Remote-pilot schools need a small electric quadcopter that an instructor and a pupil can fly all day from two linked transmitters. Beginners land hard, drift into grass and clip propellers, so the school must be able to repair the aircraft itself and keep its timetable. A pupil must also see at a glance which end is the front. It flies outdoors in dry weather, from grass and dusty ground.

The schools' software is tied to one cased autopilot, 39 x 54 x 16 mm, and to its satellite receiver with compass, 50 mm across and 14.4 mm high. The autopilot's six-pole ports follow the Pixhawk connector standard. The control and telemetry radios use antennas with SMA plugs. The schools' chargers take a battery with an XT60 plug.

The maker is a small drone workshop with sheet-metal and machining skills. It cannot work carbon fibre, and this volume will not pay for injection moulds.

| Need | Target or limit |
|---|---|
| Volume | 100 a year |
| Take-off mass, with battery | 2.0 kg |
| Hover on one charge | 60 minutes |
| Full thrust | at least 1.8 times the weight |
| Space with propellers turning | within 950 x 950 mm |
| Clearance under the body | at least 70 mm |
| Level drop onto hard ground | 0.3 m without damage |
| Radio range | 1 km |
| Battery change | by hand, no tools |
| Changing a broken arm, leg or propeller | hand tools, no soldering |
| Works cost, with battery, without transmitters | at most 1,000 US dollars |

**Design reasoning**

**What beginners and an hour's hover ask**

The pieces add up to 2.25 kg, or 2.3 kg with cables, so I work all loads at 2.3 kg.

- Hover: 2.3 x 9.81 / 4 = 5.6 N a rotor. Full thrust is 12 N.
- Hard landing: a 0.3 m drop brings 2.3 x 9.81 x 0.3 = 6.8 J. I estimate 300 N on each foot, still to be tested.
- Shaking: at 4,700 rpm a rotor turns 78 times a second. The frame should ring above that.

At the middle of an arm's root screws, thrust gives 12 x 0.231 = 2.8 N m. The landing gives 300 x 0.284 = 85 N m. Landing therefore sets the strength, and shaking sets the stiffness.

**Decisions**

1. **Propellers of 406 mm, motors 430 mm apart.** Ideal hover power falls as diameter grows. I allow 210 W with these. With 330 mm propellers it would be about 210 x 406 / 330 = 258 W, and the hour is lost. The largest that fit the 950 mm square, about 463 mm, need arms 40 mm longer and use up all the space. The chosen size leaves 24 mm between neighbouring tips.

2. **Direct drive.** A 300 rpm/V outrunner gives 0.28 N m continuously and, held to 14 A, 0.45 N m at its peak. The rotor needs about 0.10 N m in hover and 0.22 N m at full thrust, so a reducer would only add mass. Two 4 x 11 x 4 mm ball bearings carry each shaft. Two rotors turn each way, so their torques cancel.

3. **A 216 Wh pack.** Twelve 5 Ah lithium-ion cells, six in series and two in parallel, weigh 880 g with their protection. At 210 W they last 216 / 210 = 1.03 hours.

4. **The battery hangs below.** With its protection board the pack is 53 mm high, too much for the 22 mm between the centre plates. On top, its leads would lie beside the compass. Below, a nylon box slides off two aluminium rails to the rear once a thumb latch is pressed. A bar closes the front, so the box goes in one way only.

5. **Square aluminium arms, 22 x 22 x 0.8 mm.** A round tube of equal weight, 26.4 mm across, would be about 13% stiffer, but plates, motor and pod would each need a saddle. A 20 mm square tube of equal weight would be about a fifth less stiff. I estimate the first resonance at 94 Hz, to be tested. Where the root stiffening ends, the landing gives 300 x 187 / 423 = 133 MPa, against about 240 for 6061-T6. The edge of the motor-lead hole is tighter: I expect local yield there from about 340 N a foot.

6. **Two 4 mm centre plates.** The root moment becomes a pull and a push of 85 / 0.026 = 3.3 kN. One plate with 17 mm struts would have to be about 11 mm thick to stay under 240 MPa. Three M3 screws from above and three from below hold each arm. A 0.8 mm wall is too thin for threads, so 3 mm doublers of 7075 are bonded inside. Nothing crosses the bore, and the loom runs straight through.

7. **The leg gives first.** Each leg is a 7075 tube, 8 x 0.7 mm, splayed 18 degrees and pinched in a nylon pod. It yields at 27 mm³ x 500 MPa = 13.5 N m. With a 41.6 mm lever, that is 325 N on the foot, or about 310 N once the leg's own compression is added. A leg is the cheapest limb to replace. The arm's lead hole follows only 30 N later, both by estimate, so a test must show the order; if the hole yields first, its edge needs a bonded doubler.

8. **Separate, folding blades.** A one-piece propeller has fewer parts, but a clipped tip scraps it all. Here each blade swings on a pivot of the hub; spinning lines it up, and a strike folds it. Two screws release the whole propeller.

9. **Plugs at every break.** The speed controller lies in the pod and comes with its loom. XT30 and small signal plugs join it to the power board, and an MR30 plug joins it to the motor. All pass the arm's openings. Hover draws 210 / 21.6 = 9.7 A, and full stick about 28 A. With all four motors at their 15 A peak the pack would give 61 A through a 60 A plug, so each speed controller is set to limit its current to 14 A, which makes 61 - 4 x 1 = 57 A.

10. **Quiet places for the sensors.** The autopilot sits on four silicone dampers, at about 22 Hz by estimate. At the hover speed of 53 Hz they pass 1 / ((53 / 22)² - 1), about a fifth of the shaking. The satellite receiver stands on a shelf under a plastic dome, 52 mm above the power board. The antennas hang outside the metal frame, 104 mm from the centre line.

11. **Printed shells.** The cost limit and 100 aircraft a year rule out a set of moulds. Canopy, walls, pods and box are sintered PA12. The covers at the arm ends are left undyed, so white lights shine through in front and red ones behind.

**Making the pieces**

- Centre plates, doublers, backing plates, propeller clamp plates and box stop: laser-cut aluminium sheet, then drilled or tapped where needed.
- Arms: sawn tube, milled from three sides. Legs: sawn tube.
- Propeller hubs, motor plates and rails: milled. A hub's bore, pivots and blade seats share one set-up, for balance. The groove behind a rail's rim is 2 mm wide, to take a cutter.
- Bracket spacers: turned.
- Nylon pieces: sintered, with 0.2 mm gaps where pushed on and 0.4 mm where sliding. Latch and cover wings bend along the layers.
- Dome: polycarbonate sheet drawn over one turned tool. Feet: EPDM, pressed in a small mould.
- Box bracket, autopilot tray and receiver shelf: routed phenolic laminate.
- Power and light boards: etched and assembled. Foam pads: cut from sheet.
- Bought: motors, speed controllers, blades, pack, autopilot, receivers, radio, antennas, dampers, connectors and screws.

**Putting it together**

1. Bond doublers and bush into each arm. Fit the end plug, backing plate and grommet, then the motor.
2. Fit leg, light and speed controller in the pod. Draw the loom through the arm, plug in the motor, screw on the pod and snap on its cover.
3. Screw the power board to the lower plate, and set the walls and radios.
4. Lay in each arm, screw it from below and plug it in. Close with the upper plate.
5. Hang the bracket with rails and stop.
6. Fit autopilot, shelf and satellite receiver, then canopy and antennas.
7. Run the motors bare from a bench supply, then unplug it and screw on the balanced propellers.
8. Strap the pack into its box, slide it home and plug it in.

To change an arm, take off box, bracket and canopy, pull two plugs and undo six screws.

**Against the brief**

- Volume, 100 a year: not shown. The processes suit it, and only small tools are needed, for dome, feet and tape, but the workshop's hours for 400 arms and 400 hubs have to be worked out.
- Mass: missed, 2.3 kg against 2.0. Aluminium in a frame this stiff is the main cause. Arms and centre plates must be bought finished in carbon fibre, with metal threads, which at equal thickness takes about 0.31 x (1 - 1.6 / 2.7) = 0.13 kg off their 0.31 kg. The other 0.17 kg, and whatever the stronger box adds, must come out of motors, printed pieces and fittings; strength, stiffness, saving and price have to be worked out.
- Hover: missed in use, and still to be tested. The sum gives 62 minutes to an empty pack, but 49 with a fifth kept for landing. Schools should not plan a full hour. At 2.0 kg it would take about 210 x (2.0 / 2.3)^1.5 = 170 W and last 216 x 0.8 / 170 = 1.02 hours with that fifth kept, so losing the 0.3 kg may just be enough: that is 2% in hand on an estimated 210 W, and must be timed at the final mass.
- Thrust: to be tested; 48 / 22.6 = 2.1 times the weight on paper.
- Space: met, 430 + 406 = 836 mm each way, within 950.
- Clearance: met, 85 mm under the box's drain spout, for the 70 asked.
- Drop: missed, because of the battery box. The leg has only a few per cent in hand and is still to be tested. The pack sees about 4 x 300 / 2.3 = 520 m/s², or 53 g; I have estimated its box only for 20 g down with 10 g sideways. If it tears, a lithium pack hits the ground and may burn: for a 2.0 kg aircraft with its legs about to yield, box and rails must be made to hold 0.88 x 4 x 310 / 2.0 = 546 N from the pack, and the box's own load, with a margin, at some cost in mass, and be proved with a dummy pack. The box's floor, walls and lips, the rails and their screws have to be worked out for that load.
- Radio range, dust and grass in the open motors, and telling front from rear in daylight: to be tested.
- Battery change: met; pull the plug, press the latch and slide.
- All day, two linked transmitters: open. One control receiver serves both, and the handover is to be tested; the number of packs must be worked out from 49 minutes each and the charging time.
- Repair: met; the workshop supplies spare arms and legs with their glued pieces in place. Arms, legs and propellers come off with hand tools, and their wiring unplugs.
- Autopilot, receiver, antennas and charger plug: met; drawn in place at 39 x 54 x 16 mm and 50 x 14.4 mm, with six-pole GH, SMA and XT60 connectors.
- Cost: not costed. Pieces, bought units and working hours must be priced against the 1,000 dollars before release. Printed shells, stock tube and flat sheet parts serve it, but the bought carbon fibre adds to it.

One weak spot remains. The blades pass the frame's resonances near 2,800 rpm, in descents and while spinning up. At 2.0 kg the hover itself drops to 3,200 x √(2.0 / 2.3) = 2,980 rpm, only 6% above. The lighter frame's resonances have to be worked out, and its arm section chosen to keep them away from hover.

I have yet to draw the stronger box and the 0.3 kg saving into the model that follows. Until the box is proved, nobody flies with a real pack; until the mass is down, no aircraft goes to the schools.

design.py (build123d, millimetres) builds the pieces and their assembly, and ends with product, the parts list, where each made piece names the folder of its shop programs. Its other words: bodies: what moves as one, the first standing still; joins: how the copies of a body hold; joints: a tree, each at 0 in the pose drawn; after: joints that move first; holds_by: the pair that keeps a setting, or hand, or load; stops: copies that meet at the end of a range; cables: drawn only; order: each copy with the way it comes from, and how far; show: about six seconds of the product at work; comes_out: pulls right out; limbs: a latch, tab or flap that bends as part of its piece; yearly: how many are made in a year; spec: the ratings, loads, sizes and flows of such a product; drives: what moves each axis; balances: it walks, flies, swims or balances. Part 1 of 3:

FILE: design.py
"""Pilot-training quadcopter, 608 mm across the motors, about 2.3 kg."""
import math

from build123d import *


# ---------------------------------------------------------------- layout
MOTOR_R = 304                       # body centre to motor axis
ARM_Z = 176                         # floor to the arms' centre
TUBE, TUBE_WALL, TUBE_R = 22, 0.8, 3
ARM_ANGLES = (225, 315, 45, 135)    # front right, front left, rear left, rear right
BLADE_ANGLES = (-40, 40, -40, 40)
CLOCKWISE = (True, False, True, False)  # two propellers of each hand, so that their torques cancel
M3_CLEAR, COUNTERSINK_D = 3.4, 6.8
EDGE_BREAK = 0.3
PRINT_GAP, SLIDE_GAP = 0.2, 0.4     # a sintered piece: pushed on, sliding

# ---------------------------------------------------------------- centre frame
BODY_HALF, BODY_CORNER, BAND_H = 73, 13.5, 28
PLATE_T, HUB_FILLET = 4, 8
FLOOR_Z, ROOF_Z = ARM_Z - TUBE / 2, ARM_Z + TUBE / 2                             # the plates lie straight on the tubes
BELLY_Z, DECK_Z, CANOPY_Z = FLOOR_Z - PLATE_T, ROOF_Z + PLATE_T, ARM_Z + BAND_H / 2
STRUT = ((20, 6.5), (56, 8.5), (91.3, 5))                                        # radius and half width of the plates' four struts
TIE_AT, TIE_W, EYE_D, DAMPER_BOSS_D = 62, 2.5, 6.5, 19                           # ties from root to root, and what swells round holes
ROOT_WINDOW, ROOT_WINDOW_R = (4.4, 6), 2                     # between the screws
ROOT_RS, ROOT_HOLE = (59, 73, 87), 3.2  # each arm has three countersunk M3 screws from above and three from below
WALL_HALF, WALL_T, WALL_H, RIB_T = 55.6, 1, TUBE - SLIDE_GAP, 0.8
WALL_OUT = BODY_HALF - PRINT_GAP
PEG_D, PEG_L, END_PEG_X, SIDE_PEG_X = 3.1, 2.5, 22, 14
GUIDE_H, GUIDE_END_R, GUIDE_TOE = 4, 90, 2                                       # a fence each side of an arm's root
CANOPY_SCREW = (TIE_AT, 36)
ANTENNA_Y, ANTENNA_X, ANTENNA_DROP, SMA_D, SMA_PITCH = 26, 104, 72, 6.35, 0.706  # SMA, 1/4-36 UNS
ANTENNA_MOUTH, SMA_L, SMA_TAIL, SMA_PANEL, SMA_FLATS = 77, 11.4, 7, 3, 8
SMA_MATE = WALL_OUT - SMA_PANEL + SMA_L - ANTENNA_MOUTH
BUTTON_X, BUTTON_D, BUTTON_DEPTH, BUZZER_D, BUZZER_H = 31, 7, 11, 12, 7.5

# ---------------------------------------------------------------- canopy and dome
CANOPY_H, CANOPY_WALL, CANOPY_EDGE_R = 48, 0.8, 3
CANOPY_FRONT, CANOPY_REAR = (55, -49), (50, 54)              # corners of the top
CANOPY_SHOULDER, CANOPY_HIP = (72, -49, 12), (59.5, 0, 37)   # where the side facets meet
SCOOP_X, SCOOP_Y, SCOOP_SLOPE = 45, (-42, 50), 30
GUARD_FROM, GUARD_OUTS, GUARD_CORNER, GUARD_RISE = 52, (75, 76.4), 60.5, 3  # thicker at the root than at the tip
DOME_D, DOME_RISE, DOME_T, DOME_SKIRT, DOME_FLANGE_D = 62, 8, 0.75, 3, 72
RIM_D, RIM_H, RIM_NOTCH = 70, 1.5, 8
INSERT_D, INSERT_L, BOSS_D, BOSS_H = 4, 5.7, 8, 9            # M3 heat-set insert

# ---------------------------------------------------------------- arm; x from the motor axis, z from the tube's centre
TUBE_ROOT_R, TUBE_END = 55, 20
TUBE_START = TUBE_ROOT_R - MOTOR_R
TUBE_BORE = TUBE - 2 * TUBE_WALL
GROMMET_X, GROMMET_HOLE, GROMMET_BORE = -27, 15, 13          # the motor's plug, 12.5 across its corners, passes the fitted grommet
WIRE_SLOTS = ((-14.5, 12, 14.5), (9.25, 14.5, 13))  # in the underside, for the motor's plug and the loom's: x, length, width
SLOT_R, SLOT_LINER = 2.5, 0.7
POD_SCREW_XS, POD_SCREW_Z = (-9, 13), -5.5                   # two from each side
PLUG_W, PLUG_L, PLUG_FLOOR, PLUG_INSERT_L = TUBE_BORE - SLIDE_GAP, 41, 1, 4
DOUBLER_T, DOUBLER_NOTCH_R, DOUBLER_WINDOW = 3, 2.5, (7, 5.5)
DOUBLER = ((TUBE_ROOT_R, 4), (92, 7.8), (170, 7.8), (170, 6.3), (101, 4.6), (90, 0))  # half its outline, by radius from the body's centre
BUSH_L, BUSH_FLANGE, BUSH_BORE = 3, 1.5, (18, 14)            # the loom's XT30 plug, 10.2 x 5.2, passes with room to spare
BACKING, BACKING_LEDGE = (36, 15.6, 1.2), 1
MOTOR_PCD, MOTOR_RELIEF = 25, 14    # four M3 on a 25 mm circle
MOTOR_EAR_D, MOTOR_WAIST_R, MOTOR_PLATE_T = 9.5, 6, 2.5
MOTOR_Z = TUBE / 2 + MOTOR_PLATE_T

# ---------------------------------------------------------------- pod and leg
POD_W, POD_FRONT = 28, 21.3
POD_SIDE = ((POD_FRONT, 1), (-22, 1), (-22, -18), (-15, -25), (0, -27), (5.5, -44.5), (POD_FRONT, -39.5))
BAY_W, BAY_FLOOR, BAY_FRONT = 22, -21, 10                    # the tube's end rests on the shoulders in front of it
BAY_SIDE = ((BAY_FRONT, 0), (-20, 0), (-20, -17.5), (-17.2, BAY_FLOOR), (BAY_FRONT, BAY_FLOOR))
DUCT_W, DUCT_LS, DUCT_X = 4.5, (12, 7.5), -9                 # cooling ducts under the bay
POD_POCKETS = (                     # outline, and from where to where each side of the middle
    (((-2, -12), (-20.5, -12), (-20.5, -17), (-14.3, -23.5), (-2, -25.2)), 7.2, 12.8),           # beside the bay
    (((-2, -22.3), (-14.3, -22.3), (-14.3, -23.5), (-2, -25.2)), 0, 7.2),                        # under it
    (((17.6, -12.5), (11.5, -12.5), (11.5, -23), (16.2, -38), (19.5, -38), (19.5, -28), (17.6, -28)), 7, POD_W / 2),  # under the cover's wings
    (((8.5, -0.3), (-4.5, -0.3), (-4.5, -8.5), (8.5, -8.5)), TUBE / 2 - 1, 12.8),                # between the screws
    (((-13.5, -0.3), (-20.5, -0.3), (-20.5, -12), (-13.5, -12)), TUBE / 2 - 1, 12.8))            # behind them
COVER_FRONT, COVER_T = 22.6, 1.2
COVER_SIDE = ((COVER_FRONT, 12), (20, 12), (20, -9), (-0.5, -11), (-0.5, -18.5), (10.5, -25), (15.5, -41.4), (COVER_FRONT, -39.1))
BARB_X, BARB_Z, BARB_H, BARB_L, BARB_W = 4.5, -15, 0.5, 3, 4
PINCH_BOLT, PINCH_SLIT, PINCH_HEAD_Y, PINCH_NUT_Y = (16.5, -33.5), 1, 6.5, -4.5
POD_SEAT_Y = 12.8
LIGHT_X, LIGHT_W, LIGHT_H, LIGHT_T, LIGHT_Z = 18.6, 15, 13, 1, -20.3
LIGHT_SOCKET_Z, LIGHT_CHANNEL_W, LIGHT_CHANNEL_FLOOR = -17.1, 9, -19.8
ESC, ESC_X = (26, 14, 3.5), -4
SUPPLY_PAD, THROTTLE_PAD_X = (7.6, 3.3), 7.2
LEG_D, LEG_WALL, LEG_L, LEG_SPLAY, LEG_TOP_X = 8, 0.7, 154, 18, 5.5
FOOT_D, FOOT_COLLAR = 11, 4.5
LEG_TOP_Z = FOOT_D / 2 + LEG_L * math.cos(math.radians(LEG_SPLAY)) - ARM_Z

# ---------------------------------------------------------------- motor; z from its underside
BELL_D, BELL_Z, BELL_TOP, BELL_BOSS_D, BELL_SEAT, SPOKES, RING_T = 56, 5.5, 17, 22, 24, 6, 1.2
BASE_D, BASE_H, BEARING_TUBE_D, BEARING_TUBE_H = 31, 5.5, 14, 13.5
STATOR_D, STATOR_H, STATOR_Z, SLOTS, POLES = 50, 6, 6.5, 24, 28
BEARING, BEARING_ZS = (4, 11, 4), (1.5, 9.5)                                     # 694 ZZ
SHAFT_D, PROP_SCREW_Y = 3.97, 6     # 4 mm pilot, two M3 at 12 mm

# ---------------------------------------------------------------- propeller; z from the hub's underside
PIVOT_R, HUB_END_D, HUB_D, HUB_BORE, HUB_HOLE = 20, 16, 22, 4, 3.1
YOKE_T, ROOT_T, CAP_T = 2, 4, 1.2
YOKE_END_D = 12                     # under the blades' roots
BLADE_BUSH, BLADE_FLANGE = (6, 7, 2.4), (11, 0.5)            # flanged plain bush
PIVOT_D, END_PLAY, KEY_HOLE = BLADE_BUSH[0] - 0.05, 0.1, 6.2
HUB_H = YOKE_T + ROOT_T + 2 * BLADE_FLANGE[1] + END_PLAY     # the clamp plate bears on the hub and its pivots, so the blades swing
BLADE_FOLD = (-119, 108.5)          # back until the blade meets the hub, forward until it meets the clamp plate
HUB_BLOCK, HUB_CBORE_D, HUB_CBORE_DEPTH = (21, 9), 6, 3.4
# radius; leading edge y, z; trailing edge y, z; thickness
BLADE_ROOT = ((25, 6, 0, -6, 0, 3.6), (31, 8, 0.8, -8.5, -0.8, 4), (37, 9, 2.4, -10.5, -1.8, 3.8), (44, 10, 3, -15, -3.5, 3.4), (51, 10, 3, -19.5, -5.4, 3.2))
BLADE_SPAN = (BLADE_ROOT[-1], (85, 10, 3, -18, -4.2, 2.8), (125, 9.5, 3, -15, -1.3, 2.2), (160, 8.5, 3, -11.5, 0.3, 1.7), (196, 8, 3, -8, 1.2, 1.2))
BLADE_TIP = (BLADE_SPAN[-1], (203, 4.5, 2.6, -7, 1.4, 0.9))

# ---------------------------------------------------------------- battery box; z from the bracket's underside
SPACER_L, SPACER_D, BRACKET_T = 4.5, 7, 2
BRACKET_Z = BELLY_Z - SPACER_L - BRACKET_T
BRACKET_HALF, STOP_SCREW = (44, 72.5), (40, -69)
BRACKET_REAR, BRACKET_LUG = 69, (-25, 81)                    # the latch's lug: inner corner
BRACKET_WAIST, BRACKET_WINDOW = (40, 52), (61, 122)
STOP_T, STOP_EAR, STOP_GAP = 3, (36.5, -65.5), 1
RAIL_X, RAIL_SCREW_Y, HANGER_Y = 35, 55, 35                  # the battery hangs from the struts, beside the arms' roots
RAIL_HALF, RAIL_STEM, RAIL_H, RAIL_FOOT, RAIL_FOOT_T = 65, 6, 5.5, 3, 2
RAIL_RIM_W, RAIL_RIM_H, RAIL_RIM_L = 1, 1.7, 114             # the box's lips hook over this rim on each foot
RAIL_RIM_X, RAIL_RIM_Z = RAIL_STEM / 2 + RAIL_FOOT - RAIL_RIM_W / 2, RAIL_FOOT_T + RAIL_RIM_H - RAIL_H
RAIL_SLOTS, RAIL_SLOT_W = ((-45.5, 12), (0, 61), (45.5, 12)), 4                  # centre and length of each
LEAD_IN, LEAD_IN_L = 2, 7           # taper of the rails' ends and flare of the box's lips
BOX_ROWS = ((-SLIDE_GAP, 43, -68.5, 7), (-37, 41.5, -68.5, 7), (-67, 38, -64, 4))  # z, half width, front, radius of the front corners
BOX_REAR, BOX_REAR_R, BOX_WALL = 68.5, 4, 1
BOX_POST_L, BOX_POST_H = 20, 12     # in each front corner, under the rail
BOX_VENT, BOX_VENT_PITCH, BOX_VENT_Z = (12, 28), 16, -39     # four in the rear wall
LATCH_ROOT, LATCH_TIP, LATCH_Y, LATCH_W, LATCH_T, LATCH_STROKE = 1, -39, 69, 11, 3, 3.5  # a tongue along the rear wall, freed by 6 N
LATCH_ANGLE = round(math.degrees(math.atan2(LATCH_STROKE, LATCH_ROOT - LATCH_TIP)), 1)
THUMB_W, THUMB_END, LEDGE_T = 12, 88, 2.5
THUMB_DIP = 1.5                     # the tongue twists under the thumb, so its pad's corner needs this much room beyond the stroke
TOOTH_X, TOOTH_Y, TOOTH_W, TOOTH_L, TOOTH_H = -34.5, 76.5, 6, 7, 2
LATCH_PLAY, HEEL = 0.7, (6, 6)      # the box stops on a heel 7.5 from its tooth: both faces and the routed edges stray 0.6 together
PACK, PACK_R, PACK_Y, PACK_Z = (73, 132, 45), 11, 0.7, -56.5 # 6S2P of 21700 cells with their strips and sleeve
PROTECTION, PROTECTION_Y = (58, 46, 8), 36                   # the pack's protection board and fuse, on top of the cells
PACK_PAD = (70, 108, 2)
BOX_FLOOR = PACK_Z - PACK_PAD[2]
STRAP_W, STRAP_T, STRAP_SLOT = 20, 0.8, 2
BALANCE_PLUG, BALANCE_Y = (20, 7.5, 4.5), -30
LEAD_X, LEAD_D, LEAD_LOOP_Y = 18, 4.5, 100                   # where the pack's leads leave the box
LEAD_Z = PACK_Z + PACK[2] + PROTECTION[2] / 2

# ---------------------------------------------------------------- electrics
PAD, PAD_R = (26, 13, 1), 1.5       # foam tape
BOARD_T, BOARD_LIFT = 1.6, 5
BOARD_Z = FLOOR_Z + BOARD_LIFT
BOARD_TOP = BOARD_Z + BOARD_T
BOARD_EDGE_R, BOARD_HALF, BOARD_TAIL = 25, 30, (17, 70.5)
BOARD_HOLES = ((-21, 0), (21, 0), (-13, TIE_AT), (13, TIE_AT))
XT30_R, XT30_PITCH, XT30 = 17.5, 5, (10.2, 5.2)              # Amass XT30
XT60_Y, XT60_PITCH, XT60 = 54.5, 7.2, (15.6, 8.2)            # Amass XT60
XT30_BODY, XT30_NOSE, XT30_PLUG_L = 7.6, 6.4, 12
XT60_DEPTH, XT60_NOSE, XT60_PLUG_L = 16.4, 7.5, 14
MR30_X, MR30_PITCH, MR30 = -1.6, 3.5, (11.7, 5.3)            # Amass MR30 between motor and speed controller
MR30_BODY, MR30_NOSE, MR30_PLUG_L = 7, 5, 8.5
GH_PITCH, GH_H, GH_DEPTH, GH_PLUG_L, GH_GRIP = 1.25, 4.3, 4.1, 6, 0.03  # JST GH
SIGNAL_R, SIGNAL_Y = 24, 12.5       # mouth of each arm's signal socket
SIGNAL_SIDES = (-1, 1, -1, 1)
SIGNAL_PINS = ("THROTTLE", "GND", "LIGHT", "GND")            # toward an arm's +y on all four, so that the looms are alike
LINK_X, LINK_Y = 8, 38.5            # sockets for the flight controller
LINK_POLES, THROTTLE_POLES = 6, 5   # the throttle lead has a pole less than the supply lead beside it, so that they can't be swapped at either end
LINK_PINS = ("+5V", "+5V", "AMPS", "VOLTS", "GND", "GND")    # the Pixhawk standard's power port, from pole 1
DAMPER_D, DAMPER_H, DAMPER_WALL, DAMPER_HOLE, DAMPER_AT = 15, 8, 0.6, 5, 25
DAMPER_NECK, DAMPER_RECESS_D = 1.5, 8
TRAY_D, TRAY_EAR_D, TRAY_T = 42, 11, DAMPER_NECK
CONTROLLER, PORT_Z, PORT_DEPTH = (39, 54, 16), 5, 3.5
SERVICE_PORT_Y = 16
POST_FLATS, POST_L, POST_AT, POST_THREAD = 5.5, 30, 34, 6
SHELF_D, SHELF_EAR_D, SHELF_T, GNSS_D, GNSS_H = 42, 9, TRAY_T, 50, 14.4
RADIO, RADIO_X = (18, 32, 7), 50
TRAY_Z = DECK_Z + DAMPER_H
CONTROLLER_Z = TRAY_Z + TRAY_T + PAD[2]
SHELF_Z = DECK_Z + POST_L
GNSS_Z = SHELF_Z + SHELF_T + PAD[2]
RADIO_Z = ARM_Z - WALL_H / 2 + RIB_T + PAD[2]
ESC_TOP = BAY_FLOOR + PAD[2] + ESC[2]

UP = (Align.CENTER, Align.CENTER, Align.MIN)
DOWN = (Align.CENTER, Align.CENTER, Align.MAX)


# ================================================================ patterns
def turned(x, y, angle):
    c, s = math.cos(math.radians(angle)), math.sin(math.radians(angle))
    return x * c - y * s, x * s + y * c


def four(x, y):
    return [(-x, -y), (x, -y), (x, y), (-x, y)]


def mirrored(half):
    """A closed outline from its half on the +x side."""
    return [*half, *((-x, y) for x, y in reversed(half))]


def both_sides(half):
    """A closed outline from its half on the +y side."""
    return [*half, *((x, -y) for x, y in reversed(half) if y)]


def chamfered_square(half, corner):
    return mirrored([(half - corner, -half), (half, corner - half), (half, half - corner), (half - corner, half)])


def signal_y(side, pin):
    """Where a pin of an arm's signal socket lies across that arm; pins count from 0."""
    return side * SIGNAL_Y + (pin - (len(SIGNAL_PINS) - 1) / 2) * GH_PITCH


ROOT_HOLES = [turned(r, 0, a) for a in ARM_ANGLES for r in ROOT_RS]
WINDOW_RS = [(near + far) / 2 for near, far in zip(ROOT_RS, ROOT_RS[1:])]
ARM_ROOT_HOLES = [(r - MOTOR_R, 0) for r in ROOT_RS]
FRAME_HOLES = four(END_PEG_X, TIE_AT) + four(TIE_AT, SIDE_PEG_X) + four(*CANOPY_SCREW)
DAMPER_HOLES, POST_HOLES, HANGER_HOLES = four(DAMPER_AT, DAMPER_AT), four(POST_AT, POST_AT), four(RAIL_X, HANGER_Y)
LOWER_TAPPED = HANGER_HOLES + list(BOARD_HOLES)
STOP_HOLES = mirrored([STOP_SCREW])
BRACKET_HOLES = HANGER_HOLES + four(RAIL_X, RAIL_SCREW_Y) + STOP_HOLES
RAIL_TAPPED, RAIL_HOLES = ([(0, -y), (0, y)] for y in (RAIL_SCREW_Y, HANGER_Y))
ARM_MOTOR_HOLES = [(-MOTOR_PCD / 2, 0), (MOTOR_PCD / 2, 0)]
SIDE_MOTOR_HOLES = [(0, -MOTOR_PCD / 2), (0, MOTOR_PCD / 2)]
POD_HOLES = [(x, POD_SCREW_Z) for x in POD_SCREW_XS]
PROP_HOLES = [(0, -PROP_SCREW_Y), (0, PROP_SCREW_Y)]
PIVOT_HOLES = [(-PIVOT_R, 0), (PIVOT_R, 0)]


def outline(points, radius=0):
    with BuildSketch() as sketch:
        Polygon(*points, align=None)
        if radius:
            fillet(sketch.vertices(), radius)
    face = sketch.face()
    return face if face.normal_at().Z > 0 else -face


# ================================================================ centre frame
def plate_outline(eyes, bosses=(), lug_x=0):
    """Four struts carry the arms' moments and shear across the centre; four ties keep the arms from swinging sideways.
    A level drop of 0.3 m puts 300 N on each foot;  the plates yield from 500 N and buckle at 900 N"""
    with BuildSketch() as plan:
        Rectangle(2 * TIE_AT + TIE_W, 2 * TIE_AT + TIE_W)
        Rectangle(2 * TIE_AT - TIE_W, 2 * TIE_AT - TIE_W, mode=Mode.SUBTRACT)
        with PolarLocations(0, 4, 45):
            Polygon(*reversed(both_sides([(0, STRUT[0][1]), *STRUT])), align=None)
        if lug_x:
            SlotCenterToCenter(2 * lug_x, EYE_D)
            fillet([v for v in plan.vertices() if abs(abs(v.Y) - EYE_D / 2) < 0.01 and abs(v.X) < lug_x - 1], 3)
        fillet([v for v in plan.vertices() if math.hypot(v.X, v.Y) < 2 * STRUT[0][1] and abs(v.X * v.Y) < 0.01], HUB_FILLET)
        fillet([v for v in plan.vertices() if abs(max(abs(v.X), abs(v.Y)) - TIE_AT + TIE_W / 2) < 0.01], 1.5)
        fillet([v for v in plan.vertices() if abs(v.X) + abs(v.Y) > STRUT[-1][0] * math.sqrt(2) - 0.01], 2)
        for places, d, radius in ((eyes, EYE_D, 1.5), (bosses, DAMPER_BOSS_D, HUB_FILLET)):
            if places:
                with Locations(*places):
                    Circle(d / 2)
                fillet([v for v in plan.vertices() if any(abs(math.dist((v.X, v.Y), at) - d / 2) < 0.01 and abs(v.Y - at[1]) > 0.01 for at in places)], radius)
        for r in WINDOW_RS:
            with PolarLocations(r, 4, 45):
                RectangleRounded(*ROOT_WINDOW, ROOT_WINDOW_R, mode=Mode.SUBTRACT)
    return plan.sketch


def make_lower_plate():
    plan = plate_outline(FRAME_HOLES + list(BOARD_HOLES[2:]), lug_x=BOARD_HOLES[1][0])
    with BuildPart() as plate:
        extrude(plan, amount=PLATE_T, dir=(0, 0, 1))
        with Locations(*(Location(at, (180, 0, 0)) for at in ROOT_HOLES)):
            CounterSinkHole(M3_CLEAR / 2, COUNTERSINK_D / 2, counter_sink_angle=90)
        with Locations(*FRAME_HOLES):
            Hole(M3_CLEAR / 2)
        with Locations(*LOWER_TAPPED):
            Hole(3 / 2)
    return plate.part


def make_upper_plate():
    plan = plate_outline(FRAME_HOLES, bosses=DAMPER_HOLES)
    with BuildPart() as plate:
        extrude(plan, amount=PLATE_T, dir=(0, 0, 1))
        with Locations(*((x, y, PLATE_T) for x, y in ROOT_HOLES)):
            CounterSinkHole(M3_CLEAR / 2, COUNTERSINK_D / 2, counter_sink_angle=90)
        with Locations(*(Location(at, (180, 0, 0)) for at in DAMPER_HOLES)):
            CounterBoreHole(DAMPER_HOLE / 2, DAMPER_RECESS_D / 2, PLATE_T - DAMPER_NECK)
        with Locations(*FRAME_HOLES):
            Hole(M3_CLEAR / 2)
        with Locations(*POST_HOLES):
            Hole(3 / 2)
    return plate.part


def beside_arm(r, across):
    """A point beside an arm, in a wall's own frame."""
    x, y = turned(r, across, 45)
    return x, y - WALL_OUT


def wall_blank(peg_x, floor_from):
    """A wall between two arms: outer face on y = 0, the body's centre toward -y. Its floor begins floor_from away from that centre."""
    inset, side, stop = WALL_OUT - TIE_AT, TUBE / 2 + PRINT_GAP, TUBE_ROOT_R - BUSH_FLANGE - PRINT_GAP
    fence = [(stop, side - GUIDE_TOE), (stop, side), (GUIDE_END_R, side), (GUIDE_END_R, side + WALL_T), (stop - WALL_T, side + WALL_T), (stop - WALL_T, side - GUIDE_TOE)]
    pegs, floor_edge = [(-peg_x, -inset), (peg_x, -inset)], (side + WALL_T / 2) * math.sqrt(2)
    with BuildPart() as wall:
        with Locations(*pegs):
            Cylinder(PEG_D / 2, TUBE + 2 * PEG_L)
        ends = wall.edges().group_by(Axis.Z)
        chamfer(ends[0] + ends[-1], 0.4)
        with Locations(*pegs):
            Cylinder(2, WALL_H)
            with Locations((0, inset / 2 - 0.25)):
                Box(RIB_T, inset - 0.5, WALL_H)
        with Locations((0, -WALL_T / 2)):
            Box(2 * WALL_HALF, WALL_T, BAND_H - SLIDE_GAP)
        with BuildSketch(Plane.XY.offset(-WALL_H / 2)):  # fences that guide each arm, with a toe for it to stop on
            Polygon(*(beside_arm(*corner) for corner in reversed(fence)), align=None)
            mirror(about=Plane.YZ)
        extrude(amount=GUIDE_H, dir=(0, 0, 1))
        with BuildSketch(Plane.XY.offset(-WALL_H / 2)):  # a floor from fence to fence
            Polygon(*mirrored([(r - floor_edge, r - WALL_OUT) for r in (floor_from, WALL_OUT - WALL_T)]), align=None)
        extrude(amount=RIB_T, dir=(0, 0, 1))
    return wall.part


def make_front_band():
    blank = wall_blank(END_PEG_X, TIE_AT - 3)
    with BuildPart() as band:
        add(blank)
        with Locations((0, -WALL_T - 1.25, WALL_H / 4)):  # stiffening rib
            Box(4 * END_PEG_X, 2.5, WALL_T)
    return band.part


def make_side_wall():
    """Its floor closes the belly beside the battery box and carries a radio"""
    blank, inset = wall_blank(SIDE_PEG_X, RADIO_X - RADIO[0] / 2), WALL_OUT - CANOPY_SCREW[0]
    with BuildPart() as wall:
        add(blank)
        with Locations((-CANOPY_SCREW[1], -inset), (CANOPY_SCREW[1], -inset)):  # columns for the canopy screws
            Cylinder(2.8, WALL_H)
            with Locations((0, inset / 2 - 0.25)):
                Box(WALL_T, inset - 0.5, WALL_H)
            Hole(M3_CLEAR / 2)
        with Locations((SIDE_PEG_X, 0)):  # bridge that takes the antenna's leverage to both columns
            Box(CANOPY_SCREW[1] - SIDE_PEG_X, SMA_PANEL + 1.5, 13, align=(Align.MIN, Align.MAX, Align.CENTER))
        with BuildSketch(Plane.XZ.offset(SMA_PANEL)):  # keeps the socket from turning
            with Locations((ANTENNA_Y, 0)):
                RegularPolygon(SMA_FLATS / 2 + PRINT_GAP, 6, major_radius=False)
        extrude(amount=2, mode=Mode.SUBTRACT)
        with BuildSketch(Plane.XZ):
            with Locations((ANTENNA_Y, 0)):
                Circle(6.5 / 2)  # SMA bulkhead
        extrude(amount=SMA_PANEL, mode=Mode.SUBTRACT)
    return wall.part


def make_rear_wall():
    """With the battery plug's window, the arming button's hole and the buzzer's cup"""
    blank = wall_blank(END_PEG_X, TIE_AT - 3)
    with BuildPart() as wall:
        add(blank)
        with BuildSketch(Plane.XZ.offset(WALL_T)):
            with Locations((-BUTTON_X, 0)):
                Circle(BUZZER_D / 2 + 1.4)
                Circle(BUZZER_D / 2 + PRINT_GAP, mode=Mode.SUBTRACT)
        extrude(amount=4)
        with BuildSketch(Plane.XZ):
            with Locations((0, BOARD_TOP + XT60[1] / 2 - ARM_Z)):
                RectangleRounded(XT60[0] + 1.4, XT60[1] + 1.4, 1)
            with Locations((BUTTON_X, 0)):
                Circle(BUTTON_D / 2 + PRINT_GAP)
            with Locations((-BUTTON_X, 0)):
                Circle(1.25)
                with PolarLocations(4, 6):
                    Circle(0.8)
        extrude(amount=WALL_T, mode=Mode.SUBTRACT)
        with Locations((0, -WALL_T)):  # the power board's spacers stand here
            Box(2 * BOARD_TAIL[0], BODY_HALF, BAND_H, align=(Align.CENTER, Align.MAX, Align.CENTER), mode=Mode.SUBTRACT)
    return wall.part


# ================================================================ canopy and dome
def canopy_facets():
    """The planes that bound the canopy, their normals outward."""
    near = BODY_HALF - BODY_CORNER
    nose, cheek, flank, tail = (near, -BODY_HALF, 0), (BODY_HALF, -near, 0), (BODY_HALF, near, 0), (near, BODY_HALF, 0)
    front, rear = (*CANOPY_FRONT, CANOPY_H), (*CANOPY_REAR, CANOPY_H)
    across = lambda p: (-p[0], p[1], p[2])
    sides = [(nose, cheek, CANOPY_SHOULDER), (nose, CANOPY_SHOULDER, front), (cheek, flank, CANOPY_SHOULDER), (CANOPY_SHOULDER, flank, CANOPY_HIP),
             (CANOPY_SHOULDER, CANOPY_HIP, front), (CANOPY_HIP, flank, rear), (flank, tail, rear)]
    planes = []
    for corners in [(nose, across(nose), front), (tail, across(tail), rear), *sides, *(tuple(map(across, side)) for side in sides)]:
        a, b, c = map(Vector, corners)
        normal = (b - a).cross(c - a).normalized()
        planes.append(Plane(a, z_dir=normal if normal.dot(a) > 0 else -normal))
    return planes


def canopy_skin(inset):
    """The faceted body with rounded edges and a scoop on each shoulder, `inset` under the outside."""
    with BuildPart() as skin:
        with Locations((0, 0, CANOPY_H - CANOPY_EDGE_R)):
            Box(4 * BODY_HALF, 4 * BODY_HALF, CANOPY_H + CANOPY_EDGE_R, align=DOWN)
        for facet in canopy_facets():
            split(bisect_by=facet.offset(-CANOPY_EDGE_R), keep=Keep.BOTTOM)
        offset(amount=CANOPY_EDGE_R - inset, kind=Kind.ARC)
        split(bisect_by=Plane.XY.offset(-inset))
        for side in (-1, 1):
            with Locations(Location((side * SCOOP_X, sum(SCOOP_Y) / 2, CANOPY_H), (0, side * SCOOP_SLOPE, 0))):
                with Locations((0, 0, -inset)):
                    Box(80, SCOOP_Y[1] - SCOOP_Y[0] + 2 * inset, 20, align=UP, mode=Mode.SUBTRACT)
    return skin.part


def corner_guards():
    """The four corners that reach down either side of an arm."""
    drop, inner = BAND_H - 1, BODY_HALF - 3
    plans = [outline([(GUARD_FROM, inner), (GUARD_FROM, out), (GUARD_CORNER, out), (out, GUARD_CORNER), (out, GUARD_FROM), (inner, GUARD_FROM)], 0.8)
             for out in GUARD_OUTS]
    frame = outline(chamfered_square(BODY_HALF + SLIDE_GAP, BODY_CORNER))
    with BuildPart() as guard:
        for plan, z in zip(plans, (-drop, GUARD_RISE)):
            with BuildSketch(Plane.XY.offset(z)):
                add(plan)
        loft(ruled=True)
        chamfer(guard.edges().group_by(Axis.Z)[-1], 0.7)
        extrude(frame, amount=-drop, mode=Mode.SUBTRACT)
        with Locations(Location((0, 0, ARM_Z + TUBE / 2 + 0.5 - CANOPY_Z), (0, 0, 45))):
            Box(4 * BODY_HALF, TUBE + 0.8, drop, align=DOWN, mode=Mode.SUBTRACT)
    return [guard.part.rotate(Axis.Z, angle) for angle in (0, 90, 180, 270)]


def make_canopy():
    outside, room, guards = canopy_skin(0), canopy_skin(CANOPY_WALL), corner_guards()
    feet = [(x, y, DECK_Z - CANOPY_Z) for x, y in four(*CANOPY_SCREW)]
    with BuildPart() as ribs:  # from each boss to the skin
        with Locations(*((math.copysign(abs(x) + BOSS_D, x), y, z) for x, y, z in feet)):
            Box(2 * BOSS_D, 1.5, BOSS_H, align=UP)
        add(canopy_skin(CANOPY_WALL / 2), mode=Mode.INTERSECT)
    with BuildPart() as canopy:
        add(outside)
        add(guards)
        add(room.split(Plane.XY), mode=Mode.SUBTRACT)
        with PolarLocations(0, 2, 45, 180):  # room for the struts' ends
            Box(2 * (STRUT[-1][0] + SLIDE_GAP), 2 * STRUT[1][1], 2 * (DECK_Z - CANOPY_Z + SLIDE_GAP), mode=Mode.SUBTRACT)
        add(ribs.part)
        with Locations(*feet):  # bosses for the inserts stand on the upper plate
            Cylinder(BOSS_D / 2, BOSS_H, align=UP)
            Cylinder(INSERT_D / 2, BOSS_H - 1.5, align=UP, mode=Mode.SUBTRACT)
        with Locations((0, 0, CANOPY_H)):
            Cone(RIM_D / 2, RIM_D / 2 - RIM_H, RIM_H, align=UP)
            Cylinder(DOME_D / 2 + 0.3, 10, mode=Mode.SUBTRACT)
            with Locations((0, -DOME_D / 2)):
                Box(RIM_NOTCH, 5, 10, mode=Mode.SUBTRACT)
    return canopy.part


def dome_profile(inset, flange_r):
    """Half the section under the dome's skin, `inset` below its outside; the flange's top is z = 0."""
    foot, shoulder = DOME_D / 2 - inset, DOME_D / 2 - inset - 0.3
    top = DOME_SKIRT + DOME_RISE - inset
    radius = (shoulder ** 2 + DOME_RISE ** 2) / (2 * DOME_RISE)
    with BuildSketch(Plane.XZ) as section:
        with BuildLine():
            Polyline((0, top), (0, -DOME_T - 8), (flange_r, -DOME_T - 8), (flange_r, -inset), (foot, -inset), (shoulder, top - DOME_RISE))
            RadiusArc((shoulder, top - DOME_RISE), (0, top), -radius)
        make_face()
        fillet(section.vertices().sort_by_distance((shoulder, top - DOME_RISE))[0], 3 - inset)
    return section.sketch


def make_dome():
    outside, inside = dome_profile(0, DOME_FLANGE_D / 2), dome_profile(DOME_T, DOME_FLANGE_D / 2 + 1)
    with BuildPart() as dome:
        revolve(outside, Axis.Z)
        revolve(inside, Axis.Z, mode=Mode.SUBTRACT)
    return dome.part


# ================================================================ arm, pod and leg
def make_arm():
    """The airframe first rings at 94 Hz, a fifth above the rotors' top speed of 78 turns a second."""
    with BuildPart() as arm:
        with BuildSketch(Plane.YZ.offset(TUBE_START)):
            RectangleRounded(TUBE, TUBE, TUBE_R)
            RectangleRounded(TUBE_BORE, TUBE_BORE, TUBE_R - TUBE_WALL, mode=Mode.SUBTRACT)
        extrude(amount=TUBE_END - TUBE_START)
        with BuildSketch():
            with Locations(*ARM_MOTOR_HOLES):
                Circle(M3_CLEAR / 2)
            with Locations((GROMMET_X, 0)):
                Circle(GROMMET_HOLE / 2)
        extrude(amount=TUBE, mode=Mode.SUBTRACT)
        with BuildSketch():  # the motor screws go in, and the leads with their plugs pass, through these
            for x, length, width in WIRE_SLOTS:
                with Locations((x, 0)):
                    RectangleRounded(length, width, SLOT_R)
        extrude(amount=-TUBE, mode=Mode.SUBTRACT)
        with Locations(*ARM_ROOT_HOLES):
            Hole(ROOT_HOLE / 2)
        with Locations(*(Location((x, 0, z), (90, 0, 0)) for x, z in POD_HOLES)):
            Hole(M3_CLEAR / 2)
    return arm.part


def make_arm_doubler():
    """Bonded with toughened epoxy inside the tube's top or bottom wall: three waxed screws place it and a rubber mandrel presses it home.
    It takes the root screws, so nothing stands across the bore, and its two prongs stiffen the tube."""
    with BuildPart() as doubler:
        with BuildSketch() as plan:
            Polygon(*((r - MOTOR_R, y) for r, y in reversed(both_sides(DOUBLER))), align=None)
            fillet([v for v in plan.vertices() if abs(v.Y) < 0.01], DOUBLER_NOTCH_R)
            fillet(plan.vertices().group_by(Axis.X)[0], 1)
            with Locations(*((r - MOTOR_R, 0) for r in WINDOW_RS)):
                RectangleRounded(*DOUBLER_WINDOW, ROOT_WINDOW_R, mode=Mode.SUBTRACT)
        extrude(amount=DOUBLER_T, dir=(0, 0, 1))
        with Locations(*ARM_ROOT_HOLES):
            Hole(3 / 2)
    return doubler.part


def make_arm_bush():
    """Keeps the wires off the inner ends of the tube and its doublers, which lie at x = 0"""
    with BuildPart() as bush:
        with BuildSketch(Plane.YZ):
            RectangleRounded(PLUG_W, PLUG_W, TUBE_R - TUBE_WALL)
        extrude(amount=BUSH_L)
        chamfer(bush.edges().group_by(Axis.X)[-1], EDGE_BREAK)
        Box(2 * BUSH_L, 2 * DOUBLER[0][1] + 4, TUBE, mode=Mode.SUBTRACT)  # a tongue is left each side of the doublers
        with BuildSketch(Plane.YZ):
            RectangleRounded(TUBE - SLIDE_GAP, TUBE - SLIDE_GAP, TUBE_R)
        extrude(amount=-BUSH_FLANGE)
        with BuildSketch(Plane.YZ):
            RectangleRounded(*BUSH_BORE, 3)
        extrude(amount=BUSH_L, both=True, mode=Mode.SUBTRACT)
        fillet(bush.faces().sort_by(Axis.X)[0].inner_wires()[0].edges(), 0.8)
    return bush.part


def make_arm_plug():
    """Closes the tube, lines the wire slots, and carries the backing plate and the inserts for the pod's screws."""
    front, shelf = BACKING[0] / 2 + PRINT_GAP, TUBE_BORE / 2 - BACKING[2] - PRINT_GAP
    across = [Location((x, 0, z), (90, 0, 0)) for x, z in POD_HOLES]
    with BuildPart() as room:
        with Locations((front, 0, PLUG_FLOOR - PLUG_W / 2)):
            Box(PLUG_L, TUBE, TUBE, align=(Align.MAX, Align.CENTER, Align.MIN))
            Box(2 * (TUBE_END - front), PLUG_W - 3, PLUG_W - 4, align=UP)
        with BuildSketch():
            for x, length, width in WIRE_SLOTS:
                with Locations((x, 0)):
                    RectangleRounded(length - 2 * SLOT_LINER, width - 2 * SLOT_LINER, SLOT_R - SLOT_LINER)
        extrude(amount=-TUBE)
        for way in (-1, 1):  # four bosses, each with a post for the backing plate
            with Locations(*(place * Pos(0, 0, way * (PLUG_W / 2 - PLUG_INSERT_L + TUBE / 2)) for place in across)):
                Cylinder(BOSS_D / 2, TUBE, mode=Mode.SUBTRACT)
                Box(BOSS_D, BOSS_D, TUBE, align=(Align.CENTER, Align.MAX, Align.CENTER), mode=Mode.SUBTRACT)
            with Locations(*((x, way * (BACKING[1] / 2 - BACKING_LEDGE + TUBE / 2), z) for x, z in POD_HOLES)):
                Box(3, TUBE, TUBE, align=UP, mode=Mode.SUBTRACT)
        with Locations((0, 0, shelf)):
            Box(2 * front, BACKING[1] + SLIDE_GAP, TUBE, align=UP)
    with BuildPart() as plug:
        with BuildSketch(Plane.YZ.offset(TUBE_END)):
            RectangleRounded(PLUG_W, PLUG_W, TUBE_R - TUBE_WALL)
        extrude(amount=-PLUG_L)
        chamfer(plug.edges().group_by(Axis.X)[0], 0.4)
        add(room.part, mode=Mode.SUBTRACT)
        with BuildSketch(Plane.YZ.offset(TUBE_END)):
            RectangleRounded(TUBE - 1, TUBE - 1, TUBE_R)
        extrude(amount=1)
        with Locations(*across):
            Hole(INSERT_D / 2)
    return plug.part


def make_backing_plate():
    """Lies under the tube's top wall, from corner to corner, and takes the heads of the motor screws"""
    with BuildPart() as plate:
        with BuildSketch():
            RectangleRounded(*BACKING[:2], 2)
            SlotOverall(MOTOR_PCD - 8, BACKING[1] - 6, mode=Mode.SUBTRACT)
            with Locations(*ARM_MOTOR_HOLES):
                Circle(M3_CLEAR / 2, mode=Mode.SUBTRACT)
        extrude(amount=BACKING[2])
    return plate.part


def make_motor_plate():
    """z = 0 is the face on the tube, with the two countersinks."""
    with BuildPart() as plate:
        with BuildSketch() as plan:
            for angle in (0, 90):
                SlotCenterToCenter(MOTOR_PCD, MOTOR_EAR_D, rotation=angle)
            fillet(plan.vertices().sort_by_distance((0, 0, 0))[:4], MOTOR_WAIST_R)
            Circle(MOTOR_RELIEF / 2, mode=Mode.SUBTRACT)
            with Locations(*ARM_MOTOR_HOLES):
                Circle(M3_CLEAR / 2, mode=Mode.SUBTRACT)
        extrude(amount=MOTOR_PLATE_T)
        with Locations(*(Location(at, (180, 0, 0)) for at in SIDE_MOTOR_HOLES)):
            CounterSinkHole(M3_CLEAR / 2, COUNTERSINK_D / 2, counter_sink_angle=90)
    return plate.part


LEG_TOP = Location((LEG_TOP_X, 0, LEG_TOP_Z), (0, -LEG_SPLAY, 0))


def cover_side(grow=0):
    with BuildSketch(Plane.XZ) as side:
        Polygon(*COVER_SIDE, align=None)
        fillet(side.vertices().group_by(Axis.X)[0], 2.5)
        if grow:
            offset(amount=grow, kind=Kind.INTERSECTION)
    return side.sketch


def make_pod():
    recess, cheek = cover_side(PRINT_GAP), POD_W / 2 - COVER_T - 0.1
    with BuildPart() as pod:
        with BuildSketch(Plane.XZ) as side:
            Polygon(*POD_SIDE, align=None)
            fillet([v for v in side.vertices() if v.X < 1 and v.Y < 0], 4)
        extrude(amount=POD_W / 2, both=True)
        fillet([e for e in pod.edges() if abs(e.center().Y) > POD_W / 2 - 0.01 and e.center().X < POD_FRONT - 1 and e.center().Z < 0], 1.5)
        with BuildSketch(Plane.YZ):  # cradle
            RectangleRounded(TUBE + PRINT_GAP, TUBE, TUBE_R)
        extrude(amount=2 * TUBE, both=True, mode=Mode.SUBTRACT)
        for way in (-1, 1):  # the cover lies flush in each side, and its barbs click into pockets
            extrude(recess.moved(Location((0, way * cheek))), amount=3, dir=(0, way, 0), mode=Mode.SUBTRACT)
            with Locations((BARB_X - BARB_L / 2, way * cheek, BARB_Z)):
                Box(BARB_L + 0.6, 2 * (BARB_H + PRINT_GAP), BARB_W + 0.6, mode=Mode.SUBTRACT)
            with Locations((COVER_SIDE[3][0] - 0.6, way * POD_W / 2, BARB_Z)):  # notch to lift the wing with a blade
                Box(3, 2 * (COVER_T + 0.6), 3, mode=Mode.SUBTRACT)
        with BuildSketch(Plane.XZ):  # speed controller's bay
            Polygon(*BAY_SIDE, align=None)
        extrude(amount=BAY_W / 2, both=True, mode=Mode.SUBTRACT)
        for corners, near, far in POD_POCKETS:  # lightening pockets
            with BuildSketch(Plane.XZ.offset(near), Plane.XZ.offset(-far)):
                Polygon(*corners, align=None)
            extrude(amount=far - near, dir=(0, -1, 0), mode=Mode.SUBTRACT)
        for place, length in zip((Pos(DUCT_X, 0, BAY_FLOOR), LEG_TOP * Pos(-0.6, 0, 6)), DUCT_LS):  # its ducts
            with Locations(*(place * Pos(0, way * (BAY_W - DUCT_W) / 2) for way in (-1, 1))):
                Box(length, DUCT_W, 30, align=DOWN, mode=Mode.SUBTRACT)
        with BuildSketch(Plane.YZ.offset(LIGHT_X)):  # light board's recess
            with Locations((0, LIGHT_Z)):
                RectangleRounded(LIGHT_W + SLIDE_GAP, LIGHT_H + SLIDE_GAP, 1)
        extrude(amount=POD_FRONT - LIGHT_X, mode=Mode.SUBTRACT)
        with Locations((LIGHT_X, 0, LIGHT_CHANNEL_FLOOR)):  # channel for its socket, open upward so that the plug lifts out over the speed controller
            Box(LIGHT_X - BAY_FRONT, LIGHT_CHANNEL_W, TUBE, align=(Align.MAX, Align.CENTER, Align.MIN), mode=Mode.SUBTRACT)
        with Locations(LEG_TOP):  # pinch socket
            Cylinder(LEG_D / 2 + 0.05, 30, align=DOWN, mode=Mode.SUBTRACT)
            with Locations((0, 0, -2)):
                Box(20, PINCH_SLIT, 30, align=(Align.MIN, Align.CENTER, Align.MAX), mode=Mode.SUBTRACT)
        with Locations(Location((PINCH_BOLT[0], PINCH_HEAD_Y, PINCH_BOLT[1]), (-90, 0, 0))):
            Hole(2.9 / 2)
            Cylinder(5 / 2, POD_W, align=UP, mode=Mode.SUBTRACT)
        with BuildSketch(Plane.XZ.offset(-PINCH_NUT_Y)):
            with Locations(PINCH_BOLT):
                RegularPolygon(5.3 / 2, 6, major_radius=False)
        extrude(amount=POD_W, mode=Mode.SUBTRACT)
        with Locations(*(Location((x, way * POD_SEAT_Y, z), (-way * 90, 0, 0)) for x, z in POD_HOLES for way in (-1, 1))):
            Hole(M3_CLEAR / 2)
            Cylinder(6.2 / 2, POD_W, align=UP, mode=Mode.SUBTRACT)
    return pod.part


def make_pod_cover():
    """Translucent: the heading light shines through it."""
    side, inner = cover_side(), POD_W / 2 - COVER_T
    with BuildPart() as cover:
        extrude(side, amount=POD_W / 2, both=True)
        fillet([e for e in cover.edges().group_by(Axis.X)[-1] if abs(e.center().Y) > 1], 1.5)
        with Locations((POD_FRONT + 0.1, 0, 0)):
            Box(2 * POD_W, 2 * inner, 4 * POD_W, align=(Align.MAX, Align.CENTER, Align.CENTER), mode=Mode.SUBTRACT)
        with BuildSketch(Plane.XY.offset(BARB_Z)):  # barbs with a lead-in
            Polygon((BARB_X, inner), (BARB_X - BARB_L, inner), (BARB_X - 0.6, inner - BARB_H - 0.1), (BARB_X, inner - BARB_H - 0.1), align=None)
            mirror(about=Plane.XZ)
        extrude(amount=BARB_W / 2, both=True)
        with Locations(*((COVER_FRONT - 1, way * (LIGHT_W / 2 - 0.7), LIGHT_Z) for way in (-1, 1))):  # ribs that keep the light board in its recess
            Box(COVER_FRONT - 1 - LIGHT_X - LIGHT_T - 0.1, 1, LIGHT_H - 3, align=(Align.MAX, Align.CENTER, Align.CENTER))
    return cover.part


def make_leg():
    with BuildPart() as leg:
        Cylinder(LEG_D / 2, LEG_L, align=DOWN)
        Hole(LEG_D / 2 - LEG_WALL)
    return leg.part


def make_foot():
    with BuildPart() as foot:
        with BuildSketch(Plane.XZ):
            with BuildLine():
                Polyline((0, -FOOT_D / 2), (0, 0), (LEG_D / 2, 0), (LEG_D / 2, FOOT_COLLAR), (FOOT_D / 2, FOOT_COLLAR), (FOOT_D / 2, 0))
                RadiusArc((FOOT_D / 2, 0), (0, -FOOT_D / 2), FOOT_D / 2)
            make_face()
        revolve(axis=Axis.Z)
    return foot.part


# ================================================================ motor, a bought unit
def make_motor_base():
    with BuildPart() as base:
        Cylinder(BASE_D / 2, BASE_H, align=UP)
        with PolarLocations(BASE_D / 2, 4, 45):
            Cylinder(5, BASE_H, align=UP, mode=Mode.SUBTRACT)
        Cylinder(BEARING_TUBE_D / 2 + 1.5, STATOR_Z, align=UP)
        Cylinder(BEARING_TUBE_D / 2, BEARING_TUBE_H, align=UP)
        Hole(BEARING[1] / 2 - 1)
        Cylinder(BEARING[1] / 2, BEARING_ZS[0] + BEARING[2], align=UP, mode=Mode.SUBTRACT)
        with Locations((0, 0, BEARING_ZS[1])):
            Cylinder(BEARING[1] / 2, BEARING[2], align=UP, mode=Mode.SUBTRACT)
        with Locations(*ARM_MOTOR_HOLES, *SIDE_MOTOR_HOLES):
            Hole(3 / 2)
        with Locations((-BASE_D / 2 - 0.75, 0, 2.5)):  # sleeve round the three leads
            Box(2.5, 8, 3)
    return base.part


def make_motor_stator():
    with BuildPart() as stator:
        with BuildSketch(Plane.XY.offset(STATOR_Z)):
            Circle(STATOR_D / 2)
            Circle(STATOR_D / 2 - 1.2, mode=Mode.SUBTRACT)
            with PolarLocations(STATOR_D / 2, SLOTS, 180 / SLOTS):
                Rectangle(4, 1.4, mode=Mode.SUBTRACT)
            with PolarLocations(20, SLOTS):
                Rectangle(9, 1.8)
            Circle(16.5)
            Circle(BEARING_TUBE_D / 2, mode=Mode.SUBTRACT)
            with PolarLocations(11.8, 8):
                Circle(2.8, mode=Mode.SUBTRACT)
        extrude(amount=STATOR_H)
    return stator.part


def make_motor_winding():
    with BuildPart() as coil:
        with BuildSketch(Plane((17, 0, STATOR_Z + STATOR_H / 2), x_dir=(0, 1, 0), z_dir=(1, 0, 0))):
            RectangleRounded(4.2, STATOR_H + 3, 1.6)
            Rectangle(1.8, STATOR_H, mode=Mode.SUBTRACT)
        extrude(amount=6.4)
    with BuildPart() as winding:
        with PolarLocations(0, SLOTS):
            add(coil.part)
        with Locations((0, 0, STATOR_Z - 1.9)):  # the wires that link the coils
            Cylinder(18.5, 1, align=UP)
            Cylinder(16.5, 1, align=UP, mode=Mode.SUBTRACT)
    return winding.part

def make_motor_bearing():
    bore, outside, width = BEARING
    with BuildPart() as bearing:
        Cylinder(outside / 2, width, align=UP)
        Hole(bore / 2)
        with BuildSketch(Plane.XY, Plane.XY.offset(width)):  # shields
            Circle(outside / 2 - 1)
            Circle(bore / 2 + 0.9, mode=Mode.SUBTRACT)
        extrude(amount=0.3, both=True, mode=Mode.SUBTRACT)
    return bearing.part


def make_motor_bell():
    """The spoked top of the rotor, with the propeller's seat."""
    rim, skin = BELL_D / 2 - RING_T, BELL_TOP - 2
    with BuildPart() as bell:
        with BuildSketch(Plane.XZ):
            Polygon((SHAFT_D / 2, BEARING_TUBE_H), (2.8, BEARING_TUBE_H), (2.8, skin - 0.5), (BELL_BOSS_D / 2, skin - 0.5), (BELL_BOSS_D / 2 + 3, skin + 1), (rim, skin), (rim, BELL_TOP),
                    (BELL_BOSS_D / 2 + 2, BELL_TOP + 1.5), (BELL_BOSS_D / 2, BELL_TOP + 3), (BELL_BOSS_D / 2, BELL_SEAT), (SHAFT_D / 2, BELL_SEAT), align=None)
        revolve(axis=Axis.Z)
        with BuildSketch(Plane.XY.offset(skin - 1)) as windows:
            Circle(rim - 1.3)
            Circle(BELL_BOSS_D / 2 + 4, mode=Mode.SUBTRACT)
            with PolarLocations(rim / 2, SPOKES):
                Rectangle(rim, 5, mode=Mode.SUBTRACT)
            fillet(windows.vertices(), 2)
        extrude(amount=10, mode=Mode.SUBTRACT)
        with Locations(*((x, y, BELL_SEAT) for x, y in PROP_HOLES)):
            Cylinder(3 / 2, 8, align=DOWN, mode=Mode.SUBTRACT)
    return bell.part


def make_motor_ring():
    """The rotor's steel ring, behind the magnets."""
    with BuildPart() as ring:
        with Locations((0, 0, BELL_Z)):
            Cylinder(BELL_D / 2, BELL_TOP - BELL_Z, align=UP)
        chamfer(ring.edges().sort_by(Axis.Z)[-1], 0.6)
        Hole(BELL_D / 2 - RING_T)
    return ring.part


def make_motor_magnets():
    with BuildPart() as magnets:
        with BuildSketch(Plane.XY.offset(STATOR_Z - 0.5)):
            Circle(BELL_D / 2 - RING_T)
            Circle(STATOR_D / 2 + 0.3, mode=Mode.SUBTRACT)
            with PolarLocations(STATOR_D / 2 + 0.5, POLES):
                Rectangle(1.8, 1.2, mode=Mode.SUBTRACT)
        extrude(amount=STATOR_H + 1)
    return magnets.part


def make_motor_shaft():
    """With its circlip under the lower bearing."""
    with BuildPart() as shaft:
        Cylinder(SHAFT_D / 2, BELL_SEAT + 3.5, align=UP)
        chamfer(shaft.edges().filter_by(GeomType.CIRCLE), 0.3)
        with Locations((0, 0, BEARING_ZS[0] - 0.05)):
            Cylinder(3.5, 0.6, align=DOWN)
    return shaft.part


# ================================================================ propeller
def hub_outline(end_d):
    """Two round ends, joined by tangents to the round middle."""
    lean = math.asin((HUB_D - end_d) / 2 / PIVOT_R)
    middle = (HUB_D / 2 * math.sin(lean), HUB_D / 2 * math.cos(lean))
    end = (PIVOT_R + end_d / 2 * math.sin(lean), end_d / 2 * math.cos(lean))
    with BuildSketch() as sketch:
        with BuildLine():
            for s in (1, -1):
                ThreePointArc((-middle[0], s * middle[1]), (0, s * HUB_D / 2), (middle[0], s * middle[1]))
                ThreePointArc((s * end[0], end[1]), (s * (PIVOT_R + end_d / 2), 0), (s * end[0], -end[1]))
                for t in (1, -1):
                    Line((s * middle[0], t * middle[1]), (s * end[0], t * end[1]))
        make_face()
    return sketch.sketch


def make_propeller_hub():
    plan = hub_outline(YOKE_END_D)
    with BuildPart() as hub:
        extrude(plan, amount=YOKE_T, dir=(0, 0, 1))
        with BuildSketch():
            SlotOverall(*HUB_BLOCK, rotation=90)
            with Locations(*PIVOT_HOLES):  # the blades' pivots
                Circle(PIVOT_D / 2)
        extrude(amount=HUB_H)
        chamfer([e for e in hub.edges().group_by(Axis.Z)[-1] if e.bounding_box().size.X < PIVOT_D + 1 and abs(e.center().X) > PIVOT_R / 2], EDGE_BREAK)
        with Locations(Location((0, 0, 0), (180, 0, 0))):
            CounterSinkHole(HUB_BORE / 2, HUB_BORE / 2 + EDGE_BREAK, counter_sink_angle=90)
        with Locations(*PIVOT_HOLES):
            Hole(3 / 2)
        with Locations(*((x, y, HUB_H) for x, y in PROP_HOLES)):
            CounterBoreHole(HUB_HOLE / 2, HUB_CBORE_D / 2, HUB_CBORE_DEPTH)
    return hub.part


def make_propeller_clamp_plate():
    plan = hub_outline(HUB_END_D)
    with BuildPart() as plate:
        extrude(plan, amount=CAP_T, dir=(0, 0, 1))
        with Locations(*PIVOT_HOLES):
            Hole(M3_CLEAR / 2)
        with Locations(*PROP_HOLES):  # the hub screws pass, so that the propeller comes off whole
            Hole(KEY_HOLE / 2)
    return plate.part


def make_blade_bush():
    """Its flange stands on z = 0."""
    with BuildPart() as bush:
        Cylinder(BLADE_FLANGE[0] / 2, BLADE_FLANGE[1], align=UP)
        Cylinder(BLADE_BUSH[1] / 2, BLADE_BUSH[2] - BLADE_FLANGE[1], align=DOWN)
        Hole(BLADE_BUSH[0] / 2)
    return bush.part


def aerofoil(radius, nose_y, nose_z, tail_y, tail_z, thickness):
    """A cambered section with a blunt trailing edge, about the blade's pivot."""
    nose, chord = Vector(radius - PIVOT_R, nose_y, nose_z), Vector(0, tail_y - nose_y, tail_z - nose_z)
    up = Vector(0, chord.Z, -chord.Y).normalized()
    camber = 0.035 * chord.length if radius > PIVOT_R + 12 else 0
    stations = ((1, 0.12), (0.8, 0.48), (0.55, 0.86), (0.3, 1), (0.1, 0.78), (0.02, 0.4))
    point = lambda s, t: nose + chord * s + up * (4 * camber * s * (1 - s) + t * thickness / 2)
    points = [*(point(s, t) for s, t in stations), nose, *(point(s, -t) for s, t in reversed(stations))]
    return Face(Wire([Edge.make_spline(points), Edge.make_line(points[-1], points[0])]))


def make_anticlockwise_blade():
    lofts = [[aerofoil(*row) for row in rows] for rows in (BLADE_ROOT, BLADE_SPAN, BLADE_TIP)]
    with BuildPart() as blade:
        for sections in lofts:
            loft(sections)
        Cylinder(HUB_END_D / 2 - 0.5, ROOT_T)
        Hole(BLADE_BUSH[1] / 2)
    return blade.part


def make_clockwise_blade():
    return mirror(make_anticlockwise_blade(), Plane.XZ)


# ================================================================ battery box
def make_box_bracket():
    (x, y), (waist_x, waist_y) = BRACKET_HALF, BRACKET_WAIST
    shoulder = waist_y + x - waist_x
    side = [(x, -y), (x, -shoulder), (waist_x, -waist_y), (waist_x, waist_y), (x, shoulder)]
    blank = outline([*side, (x, BRACKET_REAR), (BRACKET_LUG[0] + 7, BRACKET_REAR), BRACKET_LUG, (-x, BRACKET_LUG[1]), *mirrored(side)[len(side):]], 3)
    with BuildPart() as bracket:
        with BuildSketch():
            add(blank)
            RectangleRounded(*BRACKET_WINDOW, 8, mode=Mode.SUBTRACT)
            with Locations((TOOTH_X, TOOTH_Y + LATCH_PLAY)):  # the latch's window
                RectangleRounded(TOOTH_W + 4.5, TOOTH_L + 2.5, 1.7, align=(Align.CENTER, Align.MAX), mode=Mode.SUBTRACT)
            with Locations(*BRACKET_HOLES):
                Circle(M3_CLEAR / 2, mode=Mode.SUBTRACT)
        extrude(amount=BRACKET_T)
    return bracket.part


def make_box_stop():
    """Closes the rails' front end, so that the box can't go in from there the wrong way round. It stands clear of the latched box"""
    (x, y), (ear_x, ear_y), face = BRACKET_HALF, STOP_EAR, BOX_ROWS[0][2] - STOP_GAP
    blank = outline(mirrored([(x, -y), (x, ear_y), (ear_x, ear_y), (ear_x - 3, face)]), 2)
    with BuildPart() as stop:
        extrude(blank, amount=STOP_T)
        with Locations(*STOP_HOLES):
            Hole(3 / 2)
    return stop.part


def make_bracket_spacer():
    with BuildPart() as spacer:
        Cylinder(SPACER_D / 2, SPACER_L, align=UP)
        chamfer(spacer.edges().filter_by(GeomType.CIRCLE), EDGE_BREAK)
        Hole(M3_CLEAR / 2)
    return spacer.part


def rail_plan(outer):
    """From the stem's inner face out to x = outer, tapered on both sides at each end."""
    inner, straight = -RAIL_STEM / 2, RAIL_HALF - LEAD_IN_L
    end = [(outer, straight), (outer - LEAD_IN, RAIL_HALF), (inner + LEAD_IN, RAIL_HALF), (inner, straight)]
    return outline([*end, *((x, -y) for x, y in reversed(end))], 0.8)


def make_box_rail():
    """Hangs under z = 0, its foot toward +x."""
    stem, foot = rail_plan(RAIL_STEM / 2), rail_plan(RAIL_STEM / 2 + RAIL_FOOT)
    with BuildPart() as rail:
        extrude(stem, amount=-RAIL_H)
        with BuildSketch(Plane.XY.offset(-RAIL_H)):
            add(foot)
        extrude(amount=RAIL_FOOT_T)
        with BuildSketch(Plane.XY.offset(RAIL_RIM_Z)):  # the rim's round ends lead it into the lip's groove
            with Locations((RAIL_RIM_X, 0)):
                SlotOverall(RAIL_RIM_L, RAIL_RIM_W, rotation=90)
        extrude(amount=-RAIL_RIM_H)
        with BuildSketch():
            for y, length in RAIL_SLOTS:
                with Locations((0, y)):
                    SlotOverall(length, RAIL_SLOT_W, rotation=90)
        extrude(amount=-RAIL_H, mode=Mode.SUBTRACT)
        with Locations(*RAIL_HOLES):
            Hole(M3_CLEAR / 2)
        with Locations(*RAIL_TAPPED):
            Hole(3 / 2)
    return rail.part


def box_skin(inset):
    with BuildPart() as skin:
        for z, x, front, front_r in BOX_ROWS:
            with BuildSketch(Plane.XY.offset(z)) as row:
                Polygon(*mirrored([(x - inset, front + inset), (x - inset, BOX_REAR - inset)]), align=None)
                for end, radius in ((0, front_r), (-1, BOX_REAR_R)):
                    fillet(row.vertices().group_by(Axis.Y)[end], radius - inset)
        loft(ruled=True)
    return skin.part
